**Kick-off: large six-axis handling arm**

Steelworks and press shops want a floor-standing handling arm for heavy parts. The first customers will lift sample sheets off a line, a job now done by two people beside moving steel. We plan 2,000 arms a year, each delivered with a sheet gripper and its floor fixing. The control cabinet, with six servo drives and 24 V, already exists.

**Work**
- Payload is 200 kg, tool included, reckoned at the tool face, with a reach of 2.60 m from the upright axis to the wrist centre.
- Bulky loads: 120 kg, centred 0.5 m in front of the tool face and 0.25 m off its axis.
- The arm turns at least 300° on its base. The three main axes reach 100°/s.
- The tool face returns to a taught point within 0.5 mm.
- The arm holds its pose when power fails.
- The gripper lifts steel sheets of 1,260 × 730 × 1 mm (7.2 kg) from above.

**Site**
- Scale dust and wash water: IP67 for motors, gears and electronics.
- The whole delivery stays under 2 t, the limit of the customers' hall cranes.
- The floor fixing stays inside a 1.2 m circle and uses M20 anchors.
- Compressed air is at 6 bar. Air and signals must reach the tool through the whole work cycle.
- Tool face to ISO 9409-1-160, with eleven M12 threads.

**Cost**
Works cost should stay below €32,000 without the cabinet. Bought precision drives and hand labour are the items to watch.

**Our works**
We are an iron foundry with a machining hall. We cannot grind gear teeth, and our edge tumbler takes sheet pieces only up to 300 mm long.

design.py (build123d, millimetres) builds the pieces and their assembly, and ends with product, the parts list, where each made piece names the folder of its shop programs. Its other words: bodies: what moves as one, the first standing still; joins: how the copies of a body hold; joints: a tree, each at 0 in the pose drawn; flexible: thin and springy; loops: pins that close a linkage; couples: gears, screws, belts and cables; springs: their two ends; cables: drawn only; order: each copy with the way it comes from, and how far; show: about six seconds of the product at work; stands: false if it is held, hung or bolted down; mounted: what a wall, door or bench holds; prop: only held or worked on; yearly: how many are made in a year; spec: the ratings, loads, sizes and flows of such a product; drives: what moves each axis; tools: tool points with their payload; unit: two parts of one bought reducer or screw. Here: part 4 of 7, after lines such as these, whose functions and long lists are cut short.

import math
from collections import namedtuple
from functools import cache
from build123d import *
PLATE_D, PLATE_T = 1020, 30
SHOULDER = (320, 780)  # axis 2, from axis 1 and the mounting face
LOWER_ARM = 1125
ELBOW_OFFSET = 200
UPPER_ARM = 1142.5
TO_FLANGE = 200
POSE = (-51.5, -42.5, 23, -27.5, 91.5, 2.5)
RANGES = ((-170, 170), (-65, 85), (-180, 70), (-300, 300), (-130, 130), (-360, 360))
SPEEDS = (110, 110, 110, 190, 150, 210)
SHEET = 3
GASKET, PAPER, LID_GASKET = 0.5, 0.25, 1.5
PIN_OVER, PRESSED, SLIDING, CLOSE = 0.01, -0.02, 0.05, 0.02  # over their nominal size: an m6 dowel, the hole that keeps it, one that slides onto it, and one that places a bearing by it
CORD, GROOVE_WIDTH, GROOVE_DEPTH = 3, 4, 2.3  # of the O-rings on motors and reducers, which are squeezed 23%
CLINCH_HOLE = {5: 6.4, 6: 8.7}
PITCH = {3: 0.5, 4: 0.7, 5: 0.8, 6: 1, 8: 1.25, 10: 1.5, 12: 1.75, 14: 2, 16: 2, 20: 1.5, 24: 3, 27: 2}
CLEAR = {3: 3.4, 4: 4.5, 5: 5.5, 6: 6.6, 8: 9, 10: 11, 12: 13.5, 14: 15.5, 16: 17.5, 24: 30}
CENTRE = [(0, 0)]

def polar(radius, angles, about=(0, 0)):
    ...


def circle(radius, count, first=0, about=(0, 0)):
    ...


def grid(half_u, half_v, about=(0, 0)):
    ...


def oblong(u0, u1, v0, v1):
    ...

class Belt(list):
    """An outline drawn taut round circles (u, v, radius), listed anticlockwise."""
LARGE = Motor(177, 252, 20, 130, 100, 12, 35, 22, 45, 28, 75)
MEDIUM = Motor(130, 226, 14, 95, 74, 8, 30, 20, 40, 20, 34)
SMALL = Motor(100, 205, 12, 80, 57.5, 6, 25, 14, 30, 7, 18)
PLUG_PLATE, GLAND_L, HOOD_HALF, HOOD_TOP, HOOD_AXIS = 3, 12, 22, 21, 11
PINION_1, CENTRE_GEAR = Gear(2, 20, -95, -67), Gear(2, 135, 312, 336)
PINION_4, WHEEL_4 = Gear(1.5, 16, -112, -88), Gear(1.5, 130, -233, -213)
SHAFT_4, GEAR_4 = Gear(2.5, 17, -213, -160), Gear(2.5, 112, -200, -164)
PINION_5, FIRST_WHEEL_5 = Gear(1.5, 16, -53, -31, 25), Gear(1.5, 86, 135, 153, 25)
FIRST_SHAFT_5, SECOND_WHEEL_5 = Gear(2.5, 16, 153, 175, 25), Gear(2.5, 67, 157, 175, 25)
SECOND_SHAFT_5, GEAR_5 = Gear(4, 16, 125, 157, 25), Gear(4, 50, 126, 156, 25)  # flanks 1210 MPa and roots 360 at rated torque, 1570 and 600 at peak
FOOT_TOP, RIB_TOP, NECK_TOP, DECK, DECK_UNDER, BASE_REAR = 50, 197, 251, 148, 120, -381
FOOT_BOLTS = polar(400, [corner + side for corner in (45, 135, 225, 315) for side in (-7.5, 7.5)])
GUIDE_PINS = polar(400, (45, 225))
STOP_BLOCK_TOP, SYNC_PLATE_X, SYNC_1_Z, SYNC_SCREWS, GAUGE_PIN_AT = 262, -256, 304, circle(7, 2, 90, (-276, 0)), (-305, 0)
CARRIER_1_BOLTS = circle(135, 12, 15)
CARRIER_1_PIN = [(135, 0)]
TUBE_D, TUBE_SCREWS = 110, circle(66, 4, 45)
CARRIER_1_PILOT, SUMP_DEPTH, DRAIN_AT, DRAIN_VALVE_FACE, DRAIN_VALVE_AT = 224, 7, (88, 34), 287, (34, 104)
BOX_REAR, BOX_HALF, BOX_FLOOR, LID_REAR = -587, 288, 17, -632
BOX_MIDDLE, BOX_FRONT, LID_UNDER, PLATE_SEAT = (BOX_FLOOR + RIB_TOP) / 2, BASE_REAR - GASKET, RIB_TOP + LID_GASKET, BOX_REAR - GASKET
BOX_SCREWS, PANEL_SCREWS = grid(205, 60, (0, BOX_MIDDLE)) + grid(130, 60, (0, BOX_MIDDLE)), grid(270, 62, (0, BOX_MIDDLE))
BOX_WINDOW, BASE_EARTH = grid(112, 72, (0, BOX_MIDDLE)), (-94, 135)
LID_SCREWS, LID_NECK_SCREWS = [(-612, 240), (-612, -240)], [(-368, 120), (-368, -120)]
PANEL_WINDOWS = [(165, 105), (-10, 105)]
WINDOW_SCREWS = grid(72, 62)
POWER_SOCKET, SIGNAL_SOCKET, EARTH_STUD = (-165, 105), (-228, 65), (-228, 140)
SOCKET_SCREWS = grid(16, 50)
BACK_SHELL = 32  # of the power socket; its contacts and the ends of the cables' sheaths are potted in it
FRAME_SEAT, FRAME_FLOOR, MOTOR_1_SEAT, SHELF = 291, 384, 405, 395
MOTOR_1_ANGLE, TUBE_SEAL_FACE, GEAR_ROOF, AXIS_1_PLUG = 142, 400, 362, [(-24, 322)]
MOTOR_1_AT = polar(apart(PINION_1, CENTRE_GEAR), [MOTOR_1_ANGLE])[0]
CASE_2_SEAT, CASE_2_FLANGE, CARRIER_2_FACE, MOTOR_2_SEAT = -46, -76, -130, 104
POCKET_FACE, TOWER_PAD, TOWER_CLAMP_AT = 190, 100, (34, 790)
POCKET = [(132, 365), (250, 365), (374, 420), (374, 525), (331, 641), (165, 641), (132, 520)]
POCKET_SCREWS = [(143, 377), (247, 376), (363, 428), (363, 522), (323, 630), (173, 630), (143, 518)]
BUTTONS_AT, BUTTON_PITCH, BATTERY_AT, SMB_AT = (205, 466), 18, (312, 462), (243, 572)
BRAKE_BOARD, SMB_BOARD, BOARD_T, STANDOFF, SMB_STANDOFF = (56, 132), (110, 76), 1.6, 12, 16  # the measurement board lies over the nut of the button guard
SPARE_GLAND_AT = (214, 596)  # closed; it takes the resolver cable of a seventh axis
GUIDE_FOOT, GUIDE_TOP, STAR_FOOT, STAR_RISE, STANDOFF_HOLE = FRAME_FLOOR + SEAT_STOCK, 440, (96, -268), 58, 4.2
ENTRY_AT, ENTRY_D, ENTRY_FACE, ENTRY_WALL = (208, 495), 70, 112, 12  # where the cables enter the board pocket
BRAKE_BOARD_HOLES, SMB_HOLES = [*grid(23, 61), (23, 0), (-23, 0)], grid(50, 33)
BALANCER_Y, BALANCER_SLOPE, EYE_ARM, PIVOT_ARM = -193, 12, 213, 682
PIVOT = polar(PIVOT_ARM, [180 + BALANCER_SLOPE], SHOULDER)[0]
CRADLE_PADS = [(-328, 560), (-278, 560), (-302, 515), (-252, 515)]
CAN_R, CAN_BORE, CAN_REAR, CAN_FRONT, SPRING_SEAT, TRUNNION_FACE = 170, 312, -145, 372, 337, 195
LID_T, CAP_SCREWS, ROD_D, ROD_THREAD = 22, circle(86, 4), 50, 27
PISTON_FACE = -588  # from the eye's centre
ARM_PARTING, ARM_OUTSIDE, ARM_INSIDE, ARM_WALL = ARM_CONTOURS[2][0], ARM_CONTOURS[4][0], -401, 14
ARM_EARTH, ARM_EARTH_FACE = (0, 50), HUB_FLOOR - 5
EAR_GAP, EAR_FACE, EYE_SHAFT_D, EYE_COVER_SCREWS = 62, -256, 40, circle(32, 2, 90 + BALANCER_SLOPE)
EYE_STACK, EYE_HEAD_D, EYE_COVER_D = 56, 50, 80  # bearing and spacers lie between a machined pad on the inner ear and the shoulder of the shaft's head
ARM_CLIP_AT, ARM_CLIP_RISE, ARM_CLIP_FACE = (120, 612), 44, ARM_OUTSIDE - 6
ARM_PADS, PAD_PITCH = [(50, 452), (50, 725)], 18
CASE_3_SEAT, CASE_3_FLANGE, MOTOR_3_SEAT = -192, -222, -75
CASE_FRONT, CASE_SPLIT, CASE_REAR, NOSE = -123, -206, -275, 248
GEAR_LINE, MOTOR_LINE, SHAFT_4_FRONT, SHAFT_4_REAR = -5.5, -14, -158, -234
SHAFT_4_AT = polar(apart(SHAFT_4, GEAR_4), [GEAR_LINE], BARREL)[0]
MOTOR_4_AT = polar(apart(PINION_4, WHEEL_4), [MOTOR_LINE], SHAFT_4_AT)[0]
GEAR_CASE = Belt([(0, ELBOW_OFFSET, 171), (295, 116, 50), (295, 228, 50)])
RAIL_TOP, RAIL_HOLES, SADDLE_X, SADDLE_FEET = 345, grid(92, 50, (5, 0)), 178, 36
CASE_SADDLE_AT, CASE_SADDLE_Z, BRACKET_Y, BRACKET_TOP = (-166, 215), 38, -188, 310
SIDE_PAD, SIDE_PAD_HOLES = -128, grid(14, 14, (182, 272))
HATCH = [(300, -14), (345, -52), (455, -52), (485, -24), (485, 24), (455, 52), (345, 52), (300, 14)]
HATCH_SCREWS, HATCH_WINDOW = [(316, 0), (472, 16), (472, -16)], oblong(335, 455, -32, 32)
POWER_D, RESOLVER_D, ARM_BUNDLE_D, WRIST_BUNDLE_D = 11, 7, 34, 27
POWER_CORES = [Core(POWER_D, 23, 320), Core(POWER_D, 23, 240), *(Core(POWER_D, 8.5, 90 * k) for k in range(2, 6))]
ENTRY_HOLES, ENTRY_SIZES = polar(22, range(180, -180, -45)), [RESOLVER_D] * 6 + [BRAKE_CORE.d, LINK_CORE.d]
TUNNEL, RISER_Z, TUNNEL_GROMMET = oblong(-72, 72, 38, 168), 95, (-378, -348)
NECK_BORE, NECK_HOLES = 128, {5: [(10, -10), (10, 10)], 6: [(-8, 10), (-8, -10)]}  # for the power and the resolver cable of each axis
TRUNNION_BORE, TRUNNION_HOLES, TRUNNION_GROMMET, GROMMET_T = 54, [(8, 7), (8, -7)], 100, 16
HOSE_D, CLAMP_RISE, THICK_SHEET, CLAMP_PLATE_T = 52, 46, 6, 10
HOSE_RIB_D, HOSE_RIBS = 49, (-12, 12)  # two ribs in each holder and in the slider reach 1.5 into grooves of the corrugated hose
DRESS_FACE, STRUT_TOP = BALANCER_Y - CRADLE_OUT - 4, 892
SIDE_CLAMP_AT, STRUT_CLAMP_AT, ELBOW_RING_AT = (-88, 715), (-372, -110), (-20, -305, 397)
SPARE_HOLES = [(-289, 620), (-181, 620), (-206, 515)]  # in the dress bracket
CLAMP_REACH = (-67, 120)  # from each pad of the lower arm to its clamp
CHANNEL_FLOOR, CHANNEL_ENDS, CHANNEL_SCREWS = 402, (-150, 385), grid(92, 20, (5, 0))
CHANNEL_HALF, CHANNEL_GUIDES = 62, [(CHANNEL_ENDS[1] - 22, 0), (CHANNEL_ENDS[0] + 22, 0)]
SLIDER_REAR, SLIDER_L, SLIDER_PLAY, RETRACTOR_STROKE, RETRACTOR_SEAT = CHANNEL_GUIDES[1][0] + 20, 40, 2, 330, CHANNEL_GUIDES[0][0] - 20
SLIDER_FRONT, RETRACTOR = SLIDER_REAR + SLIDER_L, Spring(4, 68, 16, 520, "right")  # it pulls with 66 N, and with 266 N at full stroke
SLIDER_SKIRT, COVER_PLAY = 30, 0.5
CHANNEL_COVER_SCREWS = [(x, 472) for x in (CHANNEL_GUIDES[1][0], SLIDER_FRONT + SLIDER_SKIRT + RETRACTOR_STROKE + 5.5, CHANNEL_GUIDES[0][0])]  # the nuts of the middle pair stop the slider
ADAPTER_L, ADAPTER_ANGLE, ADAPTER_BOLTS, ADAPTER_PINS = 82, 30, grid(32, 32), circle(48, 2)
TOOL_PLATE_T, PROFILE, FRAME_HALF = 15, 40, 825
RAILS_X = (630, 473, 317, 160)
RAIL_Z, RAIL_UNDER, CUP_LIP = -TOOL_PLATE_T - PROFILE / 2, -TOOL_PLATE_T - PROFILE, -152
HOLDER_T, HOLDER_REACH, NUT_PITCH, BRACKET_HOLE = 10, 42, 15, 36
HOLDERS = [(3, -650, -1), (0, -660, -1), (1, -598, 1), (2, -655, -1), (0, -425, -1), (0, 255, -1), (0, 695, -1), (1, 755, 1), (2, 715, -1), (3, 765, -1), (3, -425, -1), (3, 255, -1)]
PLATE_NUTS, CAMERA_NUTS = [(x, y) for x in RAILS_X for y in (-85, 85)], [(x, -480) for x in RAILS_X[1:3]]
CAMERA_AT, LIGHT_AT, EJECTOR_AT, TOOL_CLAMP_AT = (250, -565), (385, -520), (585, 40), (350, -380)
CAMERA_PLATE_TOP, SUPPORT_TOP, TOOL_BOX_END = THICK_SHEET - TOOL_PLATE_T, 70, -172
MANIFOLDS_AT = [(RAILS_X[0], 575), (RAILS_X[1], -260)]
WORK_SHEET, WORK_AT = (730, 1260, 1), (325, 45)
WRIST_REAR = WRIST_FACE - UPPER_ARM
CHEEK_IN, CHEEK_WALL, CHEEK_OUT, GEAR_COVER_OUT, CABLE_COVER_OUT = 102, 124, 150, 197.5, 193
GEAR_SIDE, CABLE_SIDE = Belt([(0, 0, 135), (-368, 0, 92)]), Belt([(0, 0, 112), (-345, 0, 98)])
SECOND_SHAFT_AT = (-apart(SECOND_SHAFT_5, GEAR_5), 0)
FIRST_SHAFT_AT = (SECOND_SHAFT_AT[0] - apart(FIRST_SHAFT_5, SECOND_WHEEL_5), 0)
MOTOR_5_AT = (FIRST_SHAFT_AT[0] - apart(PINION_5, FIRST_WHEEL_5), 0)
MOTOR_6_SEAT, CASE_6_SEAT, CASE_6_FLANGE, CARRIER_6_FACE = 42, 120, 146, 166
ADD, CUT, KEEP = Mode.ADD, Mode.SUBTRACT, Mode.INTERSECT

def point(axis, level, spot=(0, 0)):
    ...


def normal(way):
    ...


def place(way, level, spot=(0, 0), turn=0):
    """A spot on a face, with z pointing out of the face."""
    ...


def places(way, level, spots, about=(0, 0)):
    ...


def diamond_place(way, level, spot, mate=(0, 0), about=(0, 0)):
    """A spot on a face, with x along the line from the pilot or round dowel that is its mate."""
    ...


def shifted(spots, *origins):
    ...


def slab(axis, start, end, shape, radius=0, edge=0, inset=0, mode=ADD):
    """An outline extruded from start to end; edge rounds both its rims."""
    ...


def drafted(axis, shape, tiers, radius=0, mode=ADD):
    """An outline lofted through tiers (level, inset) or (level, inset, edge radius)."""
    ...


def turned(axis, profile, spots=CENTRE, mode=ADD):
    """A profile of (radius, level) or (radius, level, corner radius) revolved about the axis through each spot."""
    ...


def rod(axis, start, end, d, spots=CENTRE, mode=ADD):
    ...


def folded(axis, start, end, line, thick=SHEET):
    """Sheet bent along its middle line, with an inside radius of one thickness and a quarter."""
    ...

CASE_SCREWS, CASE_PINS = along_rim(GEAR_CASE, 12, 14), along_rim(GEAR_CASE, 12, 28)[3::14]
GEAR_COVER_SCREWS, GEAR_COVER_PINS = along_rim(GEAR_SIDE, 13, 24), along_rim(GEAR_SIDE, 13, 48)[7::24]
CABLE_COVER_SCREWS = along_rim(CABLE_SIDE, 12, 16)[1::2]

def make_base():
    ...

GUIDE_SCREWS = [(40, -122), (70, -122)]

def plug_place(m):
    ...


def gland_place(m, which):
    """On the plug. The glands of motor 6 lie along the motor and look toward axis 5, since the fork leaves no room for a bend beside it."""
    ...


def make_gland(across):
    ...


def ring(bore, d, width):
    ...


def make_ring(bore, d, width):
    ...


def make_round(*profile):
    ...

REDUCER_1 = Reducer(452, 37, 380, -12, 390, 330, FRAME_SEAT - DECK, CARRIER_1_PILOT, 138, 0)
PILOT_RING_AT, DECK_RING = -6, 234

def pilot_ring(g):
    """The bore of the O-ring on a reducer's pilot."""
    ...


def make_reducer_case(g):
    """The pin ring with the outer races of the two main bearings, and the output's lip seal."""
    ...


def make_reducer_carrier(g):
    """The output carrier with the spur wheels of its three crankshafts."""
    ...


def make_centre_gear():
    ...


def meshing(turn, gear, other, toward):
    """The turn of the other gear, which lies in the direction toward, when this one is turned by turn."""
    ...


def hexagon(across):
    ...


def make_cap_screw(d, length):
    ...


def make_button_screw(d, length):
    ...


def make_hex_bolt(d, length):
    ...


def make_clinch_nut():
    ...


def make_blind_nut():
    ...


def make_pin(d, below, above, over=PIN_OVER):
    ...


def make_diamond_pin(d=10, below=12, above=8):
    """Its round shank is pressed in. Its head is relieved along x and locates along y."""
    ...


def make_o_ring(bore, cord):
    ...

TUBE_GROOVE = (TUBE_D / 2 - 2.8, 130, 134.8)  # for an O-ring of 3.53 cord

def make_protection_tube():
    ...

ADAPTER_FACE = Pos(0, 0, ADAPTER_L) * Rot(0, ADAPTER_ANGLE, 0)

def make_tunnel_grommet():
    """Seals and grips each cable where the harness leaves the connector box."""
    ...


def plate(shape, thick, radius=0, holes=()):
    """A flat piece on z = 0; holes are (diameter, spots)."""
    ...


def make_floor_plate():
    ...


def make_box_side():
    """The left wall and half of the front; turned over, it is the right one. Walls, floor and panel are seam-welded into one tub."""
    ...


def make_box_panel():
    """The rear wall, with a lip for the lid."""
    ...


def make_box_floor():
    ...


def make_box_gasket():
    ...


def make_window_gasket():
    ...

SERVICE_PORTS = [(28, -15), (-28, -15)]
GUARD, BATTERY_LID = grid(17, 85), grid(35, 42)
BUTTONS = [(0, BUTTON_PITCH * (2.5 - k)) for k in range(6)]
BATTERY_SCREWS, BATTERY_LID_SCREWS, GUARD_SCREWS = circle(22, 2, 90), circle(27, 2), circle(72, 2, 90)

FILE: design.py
def make_board_cover():
    with BuildPart() as part:
        add(plate(POCKET, SHEET, 14, [(CLEAR[6], POCKET_SCREWS), (STANDOFF_HOLE, shifted(BRAKE_BOARD_HOLES, BUTTONS_AT) + shifted(SMB_HOLES, SMB_AT)),
                                      (CLINCH_HOLE[5], shifted(BATTERY_LID_SCREWS, BATTERY_AT) + shifted(GUARD_SCREWS, BUTTONS_AT)), (12.5, [SPARE_GLAND_AT])]))
        slab("Z", 0, SHEET, grid(18, 33, BATTERY_AT), 3, mode=CUT)
        slab("Z", 0, SHEET, grid(8, 54, BUTTONS_AT), 7, mode=CUT)
    return part.part


def make_button_guard():
    return plate(GUARD, SHEET, 15, [(14, BUTTONS), (CLEAR[5], GUARD_SCREWS)])


def make_button_membrane():
    """Bonded over the cover's slot; a finger presses each button through it."""
    return plate(GUARD, GASKET, 15, [(CLEAR[5], GUARD_SCREWS)])


def make_button():
    """Stands on the brake release board; its cap ends just under the membrane."""
    with BuildPart() as part:
        slab("Z", 0, 4, grid(3, 3))
        turned("Z", [(0, 4), (1.75, 4), (1.75, 7), (6.25, 7), (6.25, STANDOFF - 0.3, 1), (0, STANDOFF - 0.3)])
    return part.part


def make_battery_lid():
    return plate(BATTERY_LID, SHEET, 6, [(CLEAR[5], BATTERY_SCREWS + BATTERY_LID_SCREWS)])


def make_battery_gasket():
    return plate(BATTERY_LID, GASKET, 6, [(CLEAR[5], BATTERY_SCREWS + BATTERY_LID_SCREWS)])


def make_battery():
    with BuildPart() as part:
        slab("Z", -24, 0, grid(16, 30), 4)
        rod("Z", -10, 0, 5, BATTERY_SCREWS, CUT)
    return part.part


def make_brake_board():
    return plate(grid(BRAKE_BOARD[0] / 2, BRAKE_BOARD[1] / 2), BOARD_T, 0, [(3.2, BRAKE_BOARD_HOLES)])


def make_measurement_board():
    return plate(grid(SMB_BOARD[0] / 2, SMB_BOARD[1] / 2), BOARD_T, 0, [(3.2, SMB_HOLES)])


def gasket(shape, radius, width, holes, thick=GASKET):
    with BuildPart() as part:
        add(plate(shape, thick, radius, holes))
        slab("Z", 0, thick, shape, radius and radius + width, inset=width, mode=CUT)
    return part.part


def make_board_cover_gasket():
    return gasket(POCKET, 14, 19, [(CLEAR[6], POCKET_SCREWS)])


def make_gear_case_gasket():
    """Oil-proof gasket paper, as under the wrist's gear cover: it is hard and thin, so the bearings keep their preload."""
    return gasket(GEAR_CASE, 0, 22, [(CLEAR[8], CASE_SCREWS), (11, CASE_PINS)], PAPER)


def make_wrist_gear_gasket():
    return gasket(GEAR_SIDE, 0, 23, [(CLEAR[8], GEAR_COVER_SCREWS), (11, GEAR_COVER_PINS)], PAPER)


def make_wrist_cable_gasket():
    return gasket(CABLE_SIDE, 0, 20, [(CLEAR[6], CABLE_COVER_SCREWS)])


def make_hatch():
    return plate(HATCH, SHEET, 16, [(CLEAR[5], HATCH_SCREWS)])


def make_hatch_gasket():
    return plate(HATCH, GASKET, 16, [(CLEAR[5], HATCH_SCREWS)])


def make_balancer_cap():
    with BuildPart() as part:
        rod("Z", 0, THICK_SHEET, 204)
        rod("Z", 0, THICK_SHEET, CLEAR[8], CAP_SCREWS, CUT)
        rod("Z", 0, THICK_SHEET, 70, mode=CUT)
    return part.part


def make_breather():
    """A vented plug over the hole that the press tool goes through."""
    return make_round((1.5, 11), (1.5, 14), (42, 14), (62, 8), (62, THICK_SHEET), (35, THICK_SHEET), (35, 0), (35.5, 0), (34.5, -3), (33, -3), (33, 11))


def make_eye_cover():
    """Screwed to both the eye shaft and the arm, it keeps the shaft in its ears."""
    with BuildPart() as part:
        add(ring(CLEAR[10], EYE_COVER_D, THICK_SHEET))
        rod("Z", 0, THICK_SHEET, CLEAR[6], EYE_COVER_SCREWS, CUT)
    return part.part


def make_zero_plate():
    """Stands on the stop block of the base; its notch points at the frame's mark when axis 1 is at zero."""
    low = STOP_BLOCK_TOP + SHEET / 2
    with BuildPart() as part:
        folded("Y", -15, 15, [(SYNC_PLATE_X - 30, low), (SYNC_PLATE_X, low), (SYNC_PLATE_X, SYNC_1_Z)])
        slab("X", SYNC_PLATE_X - 3, SYNC_PLATE_X + 3, grid(1.5, 8, (0, SYNC_1_Z)), mode=CUT)
        rod("Z", low - 5, low + 5, CLEAR[5], SYNC_SCREWS, CUT)
    return part.part


def make_calibration_pin():
    with BuildPart() as part:
        slab("Z", 0, 35, hexagon(17))
        rod("Z", -12, 0, 8)
    return part.part


def make_cable_guide():
    """Keeps the harness off the frame's screws and carries the star clamp."""
    low, high = GUIDE_FOOT + THICK_SHEET / 2, GUIDE_TOP - THICK_SHEET / 2
    with BuildPart() as part:
        folded("X", 28, 122, [(-106, low), (-152, low), (-175, high), (-285, high)], THICK_SHEET)
        rod("Z", GUIDE_FOOT - 1, GUIDE_FOOT + 8, CLEAR[6], GUIDE_SCREWS, CUT)
        rod("Z", GUIDE_TOP - 8, GUIDE_TOP + 1, 6, circle(14, 2, 0, STAR_FOOT), CUT)
    return part.part


def make_star_clamp():
    """Stands on its foot; the harness passes along y and is strapped to the star's arms."""
    arms = [p for a in (-30, 30, 90, 150, 210) for p in (*polar(47, (a - 9, a + 9), (0, STAR_RISE)), *polar(30, [a + 30], (0, STAR_RISE)))]
    with BuildPart() as part:
        folded("X", -50, 50, [(-14, SHEET / 2), (20, SHEET / 2), (20, STAR_RISE + 50)])
        slab("Y", -20, 30, [*arms, (-24, 14), (-24, -1), (24, -1), (24, 14), *polar(30, [-60], (0, STAR_RISE))], mode=KEEP)
        rod("Y", 15, 25, 48, [(0, STAR_RISE)], CUT)
        rod("Z", -1, 5, CLEAR[6], circle(14, 2), CUT)
    return part.part


def make_harness_clamp():
    half = SHEET / 2
    with BuildPart() as part:
        folded("Y", -12, 12, [(-47, half), (-23, half), (-23, 43), (23, 43), (23, half), (47, half)])
        rod("Z", -1, 5, CLEAR[6], circle(SADDLE_FEET, 2), CUT)
    return part.part


def make_harness_bracket():
    half = SHEET / 2
    with BuildPart() as part:
        folded("X", SADDLE_X - 48, SADDLE_X + 48, [(SIDE_PAD - half, 246), (SIDE_PAD - half, BRACKET_TOP - half), (BRACKET_Y - 18, BRACKET_TOP - half)])
        rod("Y", SIDE_PAD - 5, SIDE_PAD + 1, CLEAR[8], SIDE_PAD_HOLES, CUT)
        rod("Z", BRACKET_TOP - 5, BRACKET_TOP + 1, CLINCH_HOLE[6], circle(SADDLE_FEET, 2, 0, (SADDLE_X, BRACKET_Y)), CUT)
    return part.part


# ================================================================ dress pack
def make_dress_bracket():
    y, half = DRESS_FACE - THICK_SHEET / 2, THICK_SHEET / 2
    with BuildPart() as part:
        folded("X", -410, -50, [(y, 488), (y, 775), (-250, STRUT_TOP - half), (-60, STRUT_TOP - half)], THICK_SHEET)
        slab("Y", -470, -50, [(-365, 480), (-122, 480), (-122, 600), (-58, 600), (-58, 757), (-122, 757), (-140, 690), (-340, 690), (-340, 900), (-404, 900), (-404, 596), (-365, 590)], mode=KEEP)
        rod("Y", -470, -450, CLEAR[10], CRADLE_PADS, CUT)
        rod("Y", -470, -450, CLEAR[10], [SIDE_CLAMP_AT, *SPARE_HOLES], CUT)
        rod("Z", STRUT_TOP - 10, STRUT_TOP + 1, CLEAR[10], [STRUT_CLAMP_AT], CUT)
    return part.part


@cache
def make_clamp_plate(reach):
    return plate(oblong(-32, 32, min(reach, 0) - 22, max(reach, 0) + 22), CLAMP_PLATE_T, 12, [(CLEAR[8], circle(PAD_PITCH, 2)), (10, [(0, reach)])])


def make_elbow_plate():
    return plate(oblong(-112, 120, -70, 70), THICK_SHEET, 10, [(CLEAR[10], RAIL_HOLES)])


def make_channel_post():
    low, high = RAIL_TOP + THICK_SHEET + SHEET / 2, CHANNEL_FLOOR - SHEET / 2
    with BuildPart() as part:
        folded("X", -20, 20, [(-66, low), (-33, low), (-33, high), (33, high), (33, low), (66, low)])
        rod("Z", low - 5, low + 5, CLEAR[10], circle(50, 2, 90), CUT)
        rod("Z", high - 5, high + 5, CLINCH_HOLE[6], circle(20, 2, 90), CUT)
    return part.part


def make_hose_channel():
    low = CHANNEL_FLOOR + SHEET / 2
    with BuildPart() as part:
        folded("X", *CHANNEL_ENDS, [(-CHANNEL_HALF, low + 82), (-CHANNEL_HALF, low), (CHANNEL_HALF, low), (CHANNEL_HALF, low + 82)])
        rod("Z", low - 5, low + 5, CLEAR[6], CHANNEL_SCREWS, CUT)
        rod("Z", low - 5, low + 5, CLEAR[10], CHANNEL_GUIDES, CUT)
        rod("Y", -70, 70, CLINCH_HOLE[6], CHANNEL_COVER_SCREWS, CUT)
    return part.part


def make_channel_cover():
    top, half = CHANNEL_FLOOR + 1.5 * SHEET + 2 * CLAMP_RISE + SLIDER_PLAY, CHANNEL_HALF + SHEET + COVER_PLAY
    with BuildPart() as part:
        folded("X", *CHANNEL_ENDS, [(-half, top - 38), (-half, top), (half, top), (half, top - 38)])
        rod("Y", -70, 70, CLEAR[6], CHANNEL_COVER_SCREWS, CUT)
    return part.part


def hose_ribs(middle, spots=CENTRE):
    tip, root = HOSE_RIB_D / 2, HOSE_D / 2 + 4
    for x in (middle + rib for rib in HOSE_RIBS):
        turned("X", [(tip, x - 0.8), (root, x - 1.5), (root, x + 1.5), (tip, x + 0.8)], spots)


def make_hose_slider():
    """Ribs in its bore grip the hose, and a pocket centres the spring."""
    end = SLIDER_L + SLIDER_SKIRT
    with BuildPart() as part:
        slab("X", 0, end, grid(CHANNEL_HALF - SHEET / 2 - SLIDER_PLAY, CLAMP_RISE), 8)
        rod("X", SLIDER_L, end, RETRACTOR.outer + 3, mode=CUT)
        slab("X", 0, end, grid(30, 5, (0, -CLAMP_RISE)), 1, mode=CUT)  # clears the screws in the channel's floor
        rod("X", 0, SLIDER_L, HOSE_D + 2, mode=CUT)
        hose_ribs(SLIDER_L / 2)
    return part.part


@cache
def make_hose_clamp(d, width, ribbed=True):
    """A hinged holder on one screw; the hose runs along x. With ribs it anchors the hose, and without them the hose slides through it."""
    with BuildPart() as part:
        turned("X", [(0, -width / 2), (d / 2 - 6, -width / 2), (d / 2 - 6, 5 - width / 2), (d / 2, 5 - width / 2), (d / 2, -6), (d / 2 - 3, -6), (d / 2 - 3, 6), (d / 2, 6), (d / 2, width / 2 - 5),
                     (d / 2 - 6, width / 2 - 5), (d / 2 - 6, width / 2), (0, width / 2)], [(0, CLAMP_RISE)])
        slab("Z", 0, 26, grid(17, 27), 4)
        slab("X", -10, 10, oblong(-d / 2 - 9, d / 2 + 9, CLAMP_RISE - 11, CLAMP_RISE + 11), 5)  # hinge and latch
        slab("Z", -20, 0, grid(60, 60), mode=CUT)
        turned("X", [(0, -40), (HOSE_D / 2 + 8, -40), (HOSE_D / 2 + 0.5, -4), (HOSE_D / 2 + 0.5, 4), (HOSE_D / 2 + 8, 40), (0, 40)], [(0, CLAMP_RISE)], CUT)
        if ribbed:
            hose_ribs(0, [(0, CLAMP_RISE)])
        turned("Z", [(0, 0), (5.5, 0), (5.5, 6), (9, 6), (9, 110), (0, 110)], mode=CUT)
    return part.part


def make_hose_protector():
    return make_round((HOSE_D / 2, -3), (HOSE_D / 2 + 2, -18), (40, -18, 10), (40, 18, 10), (HOSE_D / 2 + 2, 18), (HOSE_D / 2, 3))


# ================================================================ connectors
LATCH_STUDS = circle(24, 2, 0, (0, 36))


def make_power_socket():
    """Bulkhead housing with the 32-position insert and a potted back shell."""
    rows = [(x, 7 * k) for x in (-10.8, 10.8) for k in range(-4, 5)] + [(x, 9 * k - 1) for x in (-3.5, 3.5) for k in range(-3, 4)]
    with BuildPart() as part:
        slab("Z", 0, 4, grid(22.5, 57), 5)
        slab("Z", 4, 26, grid(21, 44), 4)
        slab("Z", -BACK_SHELL, 0, grid(17, 41), 4)
        slab("Z", 18, 26, grid(16, 35), 3, mode=CUT)
        rod("Z", 0, 4, CLEAR[5], SOCKET_SCREWS, CUT)
        rod("X", -25, 25, 9, [(y, 12) for y, _ in LATCH_STUDS])
        for side in (1, -1):
            for y, z in LATCH_STUDS:  # the locking levers, which take the plug's studs
                slab("X", side * 21.5, side * 23.5, Belt([(y, 12, 7), (y, z, 9)]))
        for y, z in LATCH_STUDS:
            slab("X", -25, 25, Belt([(y, z, 3.6), (y, z + 20, 3.6)]), mode=CUT)
        rod("Z", 6, 18, 3, rows, CUT)
    return part.part


def make_power_plug():
    with BuildPart() as part:
        drafted("Z", grid(21, 44), [(26, 0), (100, 2, 4)], 7)
        slab("Z", 18, 26, grid(16, 35), 3)
        rod("X", -25, 25, 7, LATCH_STUDS)
        turned("Z", [(0, 100), (18, 100), (18, 118), (14, 128), (0, 128)], [(0, 12)])
    return part.part


SIGNAL_PLUG_END, LUG_END = 72, 22


def make_signal_plug():
    return make_round((0, 8), (10, 8), (10, 24), (14, 24), (14, 46), (12, 48), (12, 62), (7, SIGNAL_PLUG_END), (0, SIGNAL_PLUG_END))


def make_cable_lug():
    with BuildPart() as part:
        add(plate(Belt([(0, 0, 5.5), (14, 0, 2.5)]), 1, 0, [(6.4, CENTRE)]))
        rod("X", 12, LUG_END, 6, [(0, 3.2)])
    return part.part


@cache
def make_bulkhead(bore):
    """A round M25 bulkhead fitting."""
    with BuildPart() as part:
        slab("Z", 0, 6, hexagon(32))
        rod("Z", -16, 24, 25)
        rod("Z", -16 if bore < 15 else 8, 24, bore, mode=CUT)
    return part.part


def make_spare_gland():
    with BuildPart() as part:
        slab("Z", 0, 4, hexagon(16))
        rod("Z", -7, 8, 12)
        add(Pos(0, 0, 8) * make_gland(16))
    return part.part


def make_drain_nipple():
    with BuildPart() as part:
        slab("Z", 0, 8, hexagon(24))
        turned("Z", [(0, -14), (10, -14), (10, 0), (5, 0), (5, 22), (5.8, 22), (4.8, 30), (0, 30)])
        rod("Z", -14, 30, 8, mode=CUT)
    return part.part


def make_drain_valve():
    """Its taper thread seals in the wall, the hose goes on behind, and a capped outlet looks out of the recess."""
    with BuildPart() as part:
        slab("Z", 3, 13, hexagon(24))
        turned("Z", [(0, -36), (4.8, -36), (5.8, -28), (5, -28), (5, -14), (10, -14), (10, 28, 2), (0, 28)])
        rod("Z", -36, 0, 8, mode=CUT)
    return part.part


# ================================================================ gripper
def quarters(points):
    return [p for k in range(4) for p in (((complex(*q) * 1j ** k).real, (complex(*q) * 1j ** k).imag) for q in points)]


PROFILE_OUTLINE = quarters([(7.8, -4), (7.8, 4), (13.8, 10), (15.7, 10), (15.7, 4.1), (20, 4.1), (20, 18), (19.4, 19.4), (18, 20), (4.1, 20), (4.1, 15.7), (10, 15.7), (10, 13.8)])  # 40 x 40, slot 8
PROFILE_HOLES = [(6.8, CENTRE), (5, grid(15.3, 15.3))]
END_RAIL, INNER_RAIL = RAILS_X[0] - RAILS_X[3] - PROFILE, 2 * (FRAME_HALF - PROFILE)


@cache
def make_rail(length):
    with BuildPart() as part:
        slab("Z", -length / 2, length / 2, PROFILE_OUTLINE)
        for d, spots in PROFILE_HOLES:
            rod("Z", -length / 2, length / 2, d, spots, CUT)
    return part.part


@cache
def make_slot_nut(holes):
    """Lies along y under the lips of a slot whose face is z = 0."""
    spots = circle(NUT_PITCH, 2, 90) if holes == 2 else CENTRE
    with BuildPart() as part:
        slab("Y", -9 - spots[0][1], 9 + spots[0][1], [(-9, -4.3), (9, -4.3), (9, -6), (4.5, -10.5), (-4.5, -10.5), (-9, -6)])
        rod("Z", -11, -4, 6, spots, CUT)
    return part.part


def make_corner_bracket():
    """A cast gusset in the corner between x = 0 and y = 0."""
    with BuildPart() as part:
        slab("Z", -18, 18, [(0, 0), (56, 0), (56, 6), (6, 56), (0, 56)])
        slab("Z", -14, 14, oblong(6, 60, 6, 60), mode=CUT)
        rod("X", 0, 6, CLEAR[6], [(BRACKET_HOLE, 0)], CUT)
        rod("Y", 0, 6, CLEAR[6], [(BRACKET_HOLE, 0)], CUT)
    return part.part


def nut_screws(spots):
    return shifted(circle(NUT_PITCH, 2, 90), *spots)


EJECTOR_SCREWS, TOOL_BOX_SCREWS, IO_SCREWS = circle(45, 2, 90, EJECTOR_AT), grid(105, 114, (-35, 0)), circle(50, 2, 90, (-115, 0))


def make_tool_plate():
    # Ties the four rails to the adapter
    with BuildPart() as part:
        add(plate(oblong(-175, RAILS_X[0] + PROFILE / 2, -128, 128), TOOL_PLATE_T, 12,
                  [(CLEAR[12], ADAPTER_BOLTS), (10 + SLIDING, ADAPTER_PINS), (CLEAR[6], nut_screws(PLATE_NUTS)), (6, EJECTOR_SCREWS + TOOL_BOX_SCREWS + IO_SCREWS)]))
        for x in (238, 395):
            slab("Z", 0, TOOL_PLATE_T, grid(50, 55, (x, 0)), 20, mode=CUT)
        rod("Z", 0, TOOL_PLATE_T, 44, [(108, 0)], CUT)
    return part.part


def make_tool_box():
    # Covers the gripper's input and output module
    top = -TOOL_PLATE_T - SHEET / 2
    with BuildPart() as part:
        folded("X", TOOL_BOX_END, 100, [(-126, top), (-98, top), (-98, top - 78), (98, top - 78), (98, top), (126, top)])
        rod("Z", top - 5, top + 5, CLEAR[6], TOOL_BOX_SCREWS, CUT)
    return part.part


def make_tool_box_end():
    return plate([(-99.5, -TOOL_PLATE_T - 81, 7), (99.5, -TOOL_PLATE_T - 81, 7), (99.5, -TOOL_PLATE_T), (-99.5, -TOOL_PLATE_T)], SHEET)


def make_camera_plate():
    return plate(oblong(195, 495, -640, -345), THICK_SHEET, 8, [(CLEAR[6], nut_screws([*CAMERA_NUTS, CAMERA_AT, LIGHT_AT])), (6, circle(68, 2, 0, TOOL_CLAMP_AT))])


def make_hose_support():
    low, high = CAMERA_PLATE_TOP + SHEET / 2, SUPPORT_TOP - SHEET / 2
    with BuildPart() as part:
        folded("Y", -25, 25, [(-80, low), (-50, low), (-30, high), (30, high), (50, low), (80, low)])
        rod("Z", low - 5, low + 5, CLEAR[6], circle(68, 2), CUT)
        rod("Z", high - 5, high + 5, CLEAR[10], mode=CUT)
    return part.part


def make_cup_holder():
    return plate([(-16, -28), (14, -28), (HOLDER_REACH + 17, -15), (HOLDER_REACH + 17, 15), (14, 28), (-16, 28)], HOLDER_T, 7, [(CLEAR[6], circle(NUT_PITCH, 2, 90)), (16.5, [(HOLDER_REACH, 0)])])


PLUNGER_END = CUP_LIP + 20 - RAIL_UNDER


def make_plunger():
    """A spring plunger with an M16 sleeve and a barbed nipple; z = 0 is the holder's upper face."""
    coils = [p for k in range(7) for p in ((5, -27 - 5 * k), (8, -28.2 - 5 * k), (8, -29.4 - 5 * k), (5, -30.6 - 5 * k))]
    with BuildPart() as part:
        slab("Z", 0, 8, hexagon(24))
        turned("Z", [(0, 38), (6.5, 38), (6.5, 18), (8, 18), (8, -26), (5, -26), *coils, (5, -62), (8, -62), (8, PLUNGER_END), (5.2, PLUNGER_END),
                     (5.2, PLUNGER_END - 5), (6.2, PLUNGER_END - 5), (4.5, PLUNGER_END - 9), (0, PLUNGER_END - 9)])
        rod("Z", -100, 40, 5, mode=CUT)
    return part.part


def make_suction_cup():
    with BuildPart() as part:
        turned("Z", [(5, 20), (11, 20), (12, 14), (38, 11), (40, 7), (46, 1), (46, 0), (43, 0), (36, 4), (2.5, 4), (2.5, 10), (4.6, 10), (6.2, 15), (5, 15)])
        with Locations((0, 0, 3)), PolarLocations(21, 8):
            Box(24, 2.5, 3)
    return part.part


def make_camera():
    with BuildPart() as part:
        slab("Z", -62, 0, grid(40, 36), 6, 2)
        rod("Z", -12, 0, 6, circle(NUT_PITCH, 2, 90), CUT)
    return part.part


def make_lens():
    # It ends 37 above the cups' lips, clear of the plungers' 25 mm stroke
    return make_round((0, -62), (36, -62), (36, -84), (34, -86), (34, -100), (30, -100), (30, -96), (0, -96))


def make_bar_light():
    with BuildPart() as part:
        slab("Y", -125, 125, oblong(-20, 20, -46, 0), 3)
        rod("Z", -12, 0, 6, circle(NUT_PITCH, 2, 90), CUT)
    return part.part


@cache
def make_valve_block(half_x, half_y, high, screws):
    """An ejector, a manifold or a field-bus module: a block with two counterbored screw holes."""
    with BuildPart() as part:
        slab("Z", 0, high, grid(half_x, half_y), 4, 1.5)
        turned("Z", [(0, 0), (CLEAR[6] / 2, 0), (CLEAR[6] / 2, 6), (6, 6), (6, high), (0, high)], circle(screws, 2, 90), CUT)
    return part.part


def make_work_sheet():
    return plate(grid(WORK_SHEET[0] / 2, WORK_SHEET[1] / 2), WORK_SHEET[2])


# ================================================================ the links in their pose
BASE = Pos(0, 0, PLATE_T)
FRAME = BASE * Rot(0, 0, POSE[0])
LOWER = FRAME * Pos(point("Y", 0, SHOULDER)) * Rot(0, POSE[1], 0)
HOUSING = LOWER * Pos(0, 0, LOWER_ARM) * Rot(0, POSE[2], 0)
TUBE = HOUSING * Pos(0, 0, ELBOW_OFFSET) * Rot(POSE[3], 0, 0)
WRIST = TUBE * Pos(UPPER_ARM, 0, 0)
TILT = WRIST * Rot(0, POSE[4], 0)
FLANGE = TILT * Rot(POSE[5], 0, 0)
TOOL = FLANGE * place("+X", TO_FLANGE) * ADAPTER_FACE * Rot(180, 0, -90)


def balancer_line(axis_2):
    """Slope of the balancer, and the distance from its pivot to the rod's eye."""
    x, z = polar(EYE_ARM, [180 + BALANCER_SLOPE - axis_2], SHOULDER)[0]
    return math.degrees(math.atan2(z - PIVOT[1], x - PIVOT[0])), math.hypot(x - PIVOT[0], z - PIVOT[1])


CAN_SLOPE, EYE_OUT = balancer_line(POSE[1])
CRADLE = FRAME * Pos(0, BALANCER_Y, 0)
CAN = CRADLE * Pos(point("Y", 0, PIVOT)) * Rot(0, -CAN_SLOPE, 0)
ROD = CAN * Pos(EYE_OUT, 0, 0)
SPRING_FITTED = round(SPRING_SEAT - EYE_OUT - PISTON_FACE, 2)


def make_spring(spring, fitted=SPRING_FITTED):
    return ring(spring.outer - 2 * spring.wire, spring.outer, fitted)


TURN_1 = meshing(0, CENTRE_GEAR, PINION_1, MOTOR_1_ANGLE)
TURN_SHAFT_4 = meshing(POSE[3], GEAR_4, SHAFT_4, GEAR_LINE)
TURN_4 = meshing(TURN_SHAFT_4, WHEEL_4, PINION_4, MOTOR_LINE)
TURN_SECOND = meshing(-POSE[4], GEAR_5, SECOND_SHAFT_5, 180)
TURN_FIRST = meshing(TURN_SECOND, SECOND_WHEEL_5, FIRST_SHAFT_5, 180)
TURN_5 = meshing(TURN_FIRST, FIRST_WHEEL_5, PINION_5, 180)
MOTOR_1, ROTOR_1 = (FRAME * place("+Z", MOTOR_1_SEAT, MOTOR_1_AT, turn) for turn in (MOTOR_1_ANGLE + 90, TURN_1))
MOTOR_2 = ROTOR_2 = FRAME * place("+Y", MOTOR_2_SEAT, SHOULDER)

MOTOR_3 = ROTOR_3 = HOUSING * place("+Y", MOTOR_3_SEAT, turn=180)
MOTOR_4, ROTOR_4 = (HOUSING * place("+X", CASE_FRONT, MOTOR_4_AT, turn) for turn in (90, TURN_4))
MOTOR_5, ROTOR_5 = (WRIST * place("+Y", -CHEEK_IN, MOTOR_5_AT, turn) for turn in (0, -TURN_5))
MOTOR_6 = ROTOR_6 = TILT * place("-X", MOTOR_6_SEAT, turn=180)
GEAR_UNIT_4 = HOUSING * place("+X", 0, SHAFT_4_AT, TURN_SHAFT_4)
FIRST_UNIT_5, SECOND_UNIT_5 = WRIST * place("-Y", 0, FIRST_SHAFT_AT, TURN_FIRST), WRIST * place("-Y", 0, SECOND_SHAFT_AT, TURN_SECOND)
AIR_INLET = BASE * places("-X", PLATE_SEAT - SHEET, SERVICE_PORTS, PANEL_WINDOWS[1])[0]
EARTH_LUGS = [BASE * place("+X", BOX_REAR + SHEET + 4 + k, EARTH_STUD, turn) for k, turn in enumerate((-90, -20, 50))]
BOND_LUGS = [BASE * place("-X", BASE_REAR, BASE_EARTH, 90), LOWER * place("-Y", ARM_EARTH_FACE, ARM_EARTH, 45)]
COVER_OUT = POCKET_FACE + GASKET + SHEET
HOLDER_PLACES = [Pos(RAILS_X[rail], y, RAIL_UNDER) * Rot(0, 0, 90 - 90 * side) for rail, y, side in HOLDERS]
# Corner brackets: x runs along the long rail, y along the end rail.
CORNERS = [Plane((x + side * PROFILE / 2, end * INNER_RAIL / 2, RAIL_Z), (0, -end, 0), (0, 0, side * end)).location for x, side in zip(RAILS_X, (-1, -1, -1, 1)) for end in (1, -1)]
ON_LONG_RAIL, ON_END_RAIL = Plane((BRACKET_HOLE, 0, 0), (0, 0, 1), (0, 1, 0)).location, Plane((0, BRACKET_HOLE, 0), (0, 0, 1), (1, 0, 0)).location
MANIFOLD_SCREWS = shifted(circle(55, 2, 90), *MANIFOLDS_AT)

# ================================================================ cable ways
LINKS = {"base": BASE, "frame": FRAME, "lower arm": LOWER, "arm housing": HOUSING, "arm tube": WRIST, "tilt housing": TILT, "tool": TOOL}


def at(link, *where):
    return (link * Pos(*where)).position


def toward(link, way):
    return at(link, normal(way) if isinstance(way, str) else Vector(way).normalized()) - link.position


def run(body, *stations):
    """Stations (x, y, z) or (x, y, z, heading) in a link's own coordinates."""
    return [(body, at(LINKS[body], *s[:3]), toward(LINKS[body], s[3]) if len(s) > 3 else None) for s in stations]


def flowing(way):
    """Gives each station without a heading that of the circle through it and its neighbours."""
    out = []
    for k, (body, here, heading) in enumerate(way):
        steps = [s for s in (here - way[max(k - 1, 0)][1], way[min(k + 1, len(way) - 1)][1] - here) if s.length]
        out.append((body, here, heading or sum((s / s.length ** 2 for s in steps), Vector()).normalized()))
    return out


def strand(way, radius, angle, lay=0):
    """One cable of a bundle that follows a way; lay is its twist in degrees from station to station."""
    out, side = [], Vector(0, 0, 1)
    for k, (body, here, heading) in enumerate(flowing(way)):
        side = (side - heading * side.dot(heading)).normalized()
        u, v = polar(radius, [angle + k * lay])[0]
        out.append((body, here + side * u + heading.cross(side) * v, heading))
    return out


def cable(d, *ways, finish="black rubber"):
    return {"d": d, "finish": finish, "through": [list(station) for station in flowing(sum(ways, []))]}


def gland(body, where, m, which):
    foot = where * plug_place(m) * gland_place(m, which)
    return [(body, at(foot, 0, 0, GLAND_L), toward(foot, "-Z"))]


def into_lug(body, lug):
    return [(body, at(lug, LUG_END + 16, 0, 20), toward(lug, "-Z")), (body, at(lug, LUG_END, 0, 3.2), toward(lug, "-X"))]


RESOLVER_PLUGS, LINK_PLUG, BATTERY_PLUG = [(x, z) for z in (-27, 27) for x in (-27, 0, 27)], (-46, 0), (46, 0)
BRAKE_PLUG = (15, -32)


def from_board(board, spot, k):
    """From a board's socket out through hole k of the pocket's grommet."""
    (x, z), (hole_x, hole_z) = *shifted([spot], board), shifted(ENTRY_HOLES, ENTRY_AT)[k]
    return run("frame", (x, COVER_OUT - (SMB_STANDOFF if board == SMB_AT else STANDOFF) - BOARD_T - 1, z, "-Y"), ((x + hole_x) / 2, 148, (z + hole_z) / 2),
               (hole_x, ENTRY_FACE + 5, hole_z, "-Y"), (hole_x, ENTRY_FACE - ENTRY_WALL - 4, hole_z, "-Y"))


def risen(core):
    return strand(RISER, core.radius, core.angle)


RISER = run("base", (-405, 0, RISER_Z, "+X"), (-340, 0, RISER_Z, "+X"), (-220, 0, 72), (-90, 0, 46, "+X"), (-26, 0, 72), (0, 0, 136, "+Z")) + run("frame", (0, 0, 415, "+Z"))
STAR_EYE = (STAR_FOOT[0], STAR_FOOT[1] + 20, GUIDE_TOP + STAR_RISE)
ARM_WAY = (run("frame", (92, -150, 496, (0.2, -1, 0)), (*STAR_EYE, "-Y"), (140, -338, 565))
           + run("lower arm", (-20, -338, 40), (78, -318, 160), (104, -335, 400), (ARM_CLIP_AT[0], ARM_INSIDE + ARM_CLIP_RISE, ARM_CLIP_AT[1], "+Z"), (50, -328, 860), (18, -340, 1020))
           + run("arm housing", (20, -430, 110), (95, -385, 255), (SADDLE_X, BRACKET_Y, BRACKET_TOP + 21, "+Y"), (SADDLE_X, 0, RAIL_TOP + 21, "+Y"), (174, 135, 325), (165, 205, 215)))
WRIST_WAY = (run("arm housing", (30, 215, 22, "-X"), (*CASE_SADDLE_AT, CASE_SADDLE_Z - 21, "-X"), (-310, 175, 35), (-385, 80, 120), (-350, 12, 188), (-270, 0, ELBOW_OFFSET, "+X"))
             + run("arm tube", (WRIST_REAR - 90, 0, 0, "+X")))


def motor_cables(axis):
    """The power cable from the base's socket, and the resolver cable from the measurement board."""
    k, found = axis - 1, []
    for which, d in enumerate((POWER_D, RESOLVER_D)):
        side = 1 - 2 * which
        if which == 0:
            way = run("base", (BOX_REAR + BACK_SHELL, POWER_SOCKET[0], POWER_SOCKET[1] + 13 * (2.5 - k), "+X")) + risen(POWER_CORES[k])
        elif axis < 3:
            way = from_board(SMB_AT, RESOLVER_PLUGS[k], k) + run("frame", (100, 45, 495 + 9 * k, "-X"), (42, 100, 515 + 12 * k))
        else:
            way = from_board(SMB_AT, RESOLVER_PLUGS[k], k) + run("frame", (165 + 9 * k, -26, 505, (-0.5, -1, 0)))
        if axis > 2:
            way += strand(ARM_WAY, (8.5, 13.5)[which], 90 * k + 45 * which, 40)
        if axis > 4:
            way += run("arm housing", (140 + 8 * side, 215 + 14 * (k - 4.5), 80)) + strand(WRIST_WAY, 8, 180 * k + 90 * which)
            way += run("arm tube", *((WRIST_REAR + x, *NECK_HOLES[axis][which], "+X") for x in (0, GROMMET_T)))
        way += {1: run("frame", (22 + 12 * side, 205 - 14 * side, 590)) + gland("frame", MOTOR_1, LARGE, which),
                2: run("frame", (75, 170, 600 - 12 * side), (115, 290, 740 - 14 * side)) + gland("frame", MOTOR_2, LARGE, which),
                3: run("arm housing", (178, 238, 110 + 10 * side), (182, 200, 25 + 16 * side)) + gland("arm housing", MOTOR_3, LARGE, which),
                4: run("arm housing", (160, 290 - 10 * side, 120), (125, 290 - 12 * side, 15)) + gland("arm housing", MOTOR_4, MEDIUM, which),
                5: run("arm tube", (-450, 52, -10 * side)) + gland("arm tube", MOTOR_5, MEDIUM, which),
                6: run("arm tube", (-430, 18, 38 * side), (-388, 112, 45 * side, "+Y"), (-336, 162, 32 * side, "+X"), (-48, 165, 7 * side, "+X"))
                + run("tilt housing", *((TRUNNION_HOLES[which][0], TRUNNION_GROMMET + y, TRUNNION_HOLES[which][1], "-Y") for y in (GROMMET_T, -4)),
                      (-30, SMALL.side / 2 + HOOD_AXIS, 10 * side, "-X")) + gland("tilt housing", MOTOR_6, SMALL, which)}[axis]
        found.append(cable(d, way))
    return found


HOSE_START = (TOWER_PAD - CLAMP_RISE, TOWER_CLAMP_AT[0], 660)
HOSE_Z, ARM_HOSE_Y = CHANNEL_FLOOR + SHEET + CLAMP_RISE, ARM_OUTSIDE - 3 - CLAMP_PLATE_T - CLAMP_RISE
ARM_CLAMPS = [(x, z + reach) for (x, z), reach in zip(ARM_PADS, CLAMP_REACH)]
FRAME_CLAMPS = [place("-X", TOWER_PAD, TOWER_CLAMP_AT, 90), place("+Z", STRUT_TOP, STRUT_CLAMP_AT, 70), place("-Y", DRESS_FACE - THICK_SHEET, SIDE_CLAMP_AT, -10)]
LOW_ARM_CLAMP, HIGH_ARM_CLAMP = (place("-Y", ARM_HOSE_Y + CLAMP_RISE, spot, turn) for spot, turn in zip(ARM_CLAMPS, (90, 60)))
CHANNEL_CLAMPS = places("+Z", CHANNEL_FLOOR + SHEET, CHANNEL_GUIDES)
CHANNEL_WALLS = [spot for way, side in (("+Y", 1), ("-Y", -1)) for spot in places(way, side * (CHANNEL_HALF - SHEET / 2), CHANNEL_COVER_SCREWS)]
TOOL_CLAMP, HOSE_END = place("+Z", SUPPORT_TOP, TOOL_CLAMP_AT), (540, -170, 75)
OVER_WRIST = [(540, -38, 428), (628, -84, 411), (716, -135, 388), (895, -230, 328), (1090, -320, 245), (1280, -435, 150)]  # the first five carry wear rings
HOSE_WAY = flowing(
    run("frame", (*HOSE_START, "+Z"), (*HOSE_START[:2], TOWER_CLAMP_AT[1], "+Z"), (-140, 70, 965), (*STRUT_CLAMP_AT, STRUT_TOP + CLAMP_RISE, (-0.34, -0.94, 0)), (-455, -320, 895), (-435, -478, 800), (-300, -512, 738),
        (SIDE_CLAMP_AT[0], DRESS_FACE - THICK_SHEET - CLAMP_RISE, SIDE_CLAMP_AT[1], (0.98, 0, -0.17)), (195, -512, 675))
    + run("lower arm", (40, -505, 30), (ARM_CLAMPS[0][0], ARM_HOSE_Y, ARM_CLAMPS[0][1], "+Z"), (2, ARM_HOSE_Y, 660), (ARM_CLAMPS[1][0], ARM_HOSE_Y, ARM_CLAMPS[1][1], (0.5, 0, 0.87)))
    + [("lower arm", *station[1:]) for station in run("arm housing", (270, -400, 0), (385, -350, 190), (235, -325, 350), (*ELBOW_RING_AT, "-X"))]
    + run("arm housing", (-265, -310, 320), (-400, -220, 215), (-410, -55, 320),
          (CHANNEL_ENDS[0], 0, HOSE_Z, "+X"))
    + [("hose slider", *station[1:]) for station in run("arm housing", (SLIDER_FRONT, 0, HOSE_Z, "+X"))]
    + run("arm housing", (*CHANNEL_GUIDES[0], HOSE_Z, "+X"), *OVER_WRIST)
    + run("tool", (*TOOL_CLAMP_AT, SUPPORT_TOP + CLAMP_RISE, "+X"), (*HOSE_END, "+Y")))


def vacuum_tube(k):
    """From the nearer manifold to the top of a spring plunger."""
    rail, y, side = HOLDERS[k]
    x, (from_x, from_y) = RAILS_X[rail] + side * HOLDER_REACH, MANIFOLDS_AT[y < 0]
    port = from_y + 14 * ([n for n, holder in enumerate(HOLDERS) if holder[1] * y > 0].index(k) - 2.5)
    return cable(8, run("tool", (from_x, port, 28 - TOOL_PLATE_T, "+Z"), ((from_x + x) / 2, (port + y) / 2, 52 + 9 * rail), (x, y, RAIL_UNDER + 38, "-Z")), finish="#1668c8 plastic")


def copies(name, last, first=1):
    return [f"{name}-{n}" for n in range(first, last + 1)]


def step(names, link, way, travel, *then):
    if then:
        return {"put": names, "path": [toward(link, way) * travel, toward(link, then[0]) * then[1]]}
    return {"put": names, "from": toward(link, way), "travel": travel}


def hinge(name, on, moves, where, way, axis=0):
    joint = {"name": name, "type": "hinge", "on": on, "moves": moves, "at": where.position, "axis": toward(where, way)}
    return {**joint, "range": [end - POSE[axis - 1] for end in RANGES[axis - 1]]} if axis else joint


def threads(cuts):
    return [{"male": False, "d": c.d, "pitch": PITCH[c.d], "from": point(c.way, c.level, s), "to": point(c.way, c.level, s) - normal(c.way) * c.depth} for c in cuts if c.kind == "tap" for s in c.spots]


def male(d, start, end, pitch=0):
    return {"male": True, "d": d, "pitch": pitch or PITCH[d], "from": [0, 0, start], "to": [0, 0, end]}


def backward(way):
    return [(body, here, heading and -heading) for body, here, heading in way[::-1]]


def drive(axis, stator, rotor, m, gain):
    return {"joint": f"axis {axis}", "by": [stator, rotor], "rated": math.floor(m.rated * gain), "peak": math.floor(m.peak * gain), "speed": SPEEDS[axis - 1], "brake": True}


if __name__ == "__main__":
    assembly = Compound(children=[
        BASE * make_floor_plate(),  # Floor plate-1
        BASE * place("+Z", 0, GUIDE_PINS[1]) * make_pin(20, 20, 20),  # Guide pin-1
        BASE * diamond_place("+Z", 0, *GUIDE_PINS) * make_diamond_pin(20, 20, 20),  # Diamond guide pin-1
        BASE * make_base(),  # Base-1
        BASE * diamond_place("+Z", DECK, *CARRIER_1_PIN) * make_diamond_pin(),  # Diamond pin-1
        FRAME * place("-Z", FRAME_SEAT) * make_reducer_case(REDUCER_1),  # Reducer 1 case-1
        BASE * place("-Z", FRAME_SEAT) * make_reducer_carrier(REDUCER_1),  # Reducer 1 carrier-1
        FRAME * make_centre_gear(),  # Reducer 1 centre gear-1
        FRAME * place("-Z", FRAME_SEAT) * Pos(0, 0, PILOT_RING_AT) * make_o_ring(pilot_ring(REDUCER_1), CORD),  # Reducer 1 O-ring-1
        BASE * Pos(0, 0, DECK + GROOVE_DEPTH / 2) * make_o_ring(DECK_RING, CORD),  # Deck O-ring-1
        *[BASE * spot * make_cap_screw(16, 60) for spot in places("-Z", DECK_UNDER, CARRIER_1_BOLTS)],  # Carrier 1 screw
        BASE * make_protection_tube(),  # Protection tube-1
        BASE * Pos(0, 0, sum(TUBE_GROOVE[1:]) / 2) * make_o_ring(104, 3.53),  # Tube O-ring-1
        *[BASE * spot * make_cap_screw(6, 16) for spot in places("-Z", 112, TUBE_SCREWS)],  # Tube screw
        BASE * place("-Z", DECK_UNDER, DRAIN_AT) * make_drain_nipple(),  # Drain nipple-1
        BASE * place("+X", DRAIN_VALVE_FACE, DRAIN_VALVE_AT) * make_drain_valve(),  # Drain valve-1
        BASE * make_tunnel_grommet(),  # Tunnel grommet-1
        BASE * make_zero_plate(),  # Zero plate-1
        *[BASE * spot * make_button_screw(5, 12) for spot in places("+Z", STOP_BLOCK_TOP + SHEET, SYNC_SCREWS)],  # Zero plate screw
        BASE * Pos(*GAUGE_PIN_AT, STOP_BLOCK_TOP) * make_calibration_pin(),  # Calibration pin-1
        *[BASE * spot * make_ring(25, 44, 4) for spot in places("+Z", FOOT_TOP, FOOT_BOLTS)],  # Foot washer
        *[BASE * spot * make_hex_bolt(24, 80) for spot in places("+Z", FOOT_TOP + 4, FOOT_BOLTS)],  # Foot bolt
        BASE * place("+X", BOX_FRONT) * make_box_gasket(),  # Box gasket-1
        BASE * Pos(0, 0, BOX_FLOOR - SHEET) * make_box_floor(),  # Box floor-1
        BASE * Pos(0, 0, BOX_MIDDLE) * make_box_side(),  # Box side-1
        *[BASE * spot * make_clinch_nut() for spot in places("+X", BOX_REAR + 2 * SHEET, PANEL_SCREWS[::3])],  # Clinch nut
        BASE * Pos(0, 0, BOX_MIDDLE) * Rot(180, 0, 0) * make_box_side(),  # Box side-2
        *[BASE * spot * make_clinch_nut() for spot in places("+X", BOX_REAR + 2 * SHEET, PANEL_SCREWS[1:3])],  # Clinch nut
        *[BASE * spot * make_button_screw(6, 12) for spot in places("-X", BOX_FRONT - SHEET, BOX_SCREWS)],  # Box screw
        BASE * make_box_panel(),  # Box panel-1
        *[BASE * spot * make_clinch_nut() for spot in places("-Z", RIB_TOP - SHEET, LID_SCREWS)],  # Clinch nut
        *[BASE * spot * make_clinch_nut() for spot in places("+X", BOX_REAR + SHEET, [EARTH_STUD])],  # Clinch nut
        *[BASE * spot * make_blind_nut() for spot in places("+X", BOX_REAR + SHEET, shifted(WINDOW_SCREWS, *PANEL_WINDOWS) + shifted(SOCKET_SCREWS, POWER_SOCKET))],  # Blind nut
        *[BASE * spot * make_button_screw(6, 12) for spot in places("-X", BOX_REAR, PANEL_SCREWS)],  # Box screw
        *[BASE * spot * make_window_gasket() for spot in places("-X", BOX_REAR, PANEL_WINDOWS)],  # Window gasket
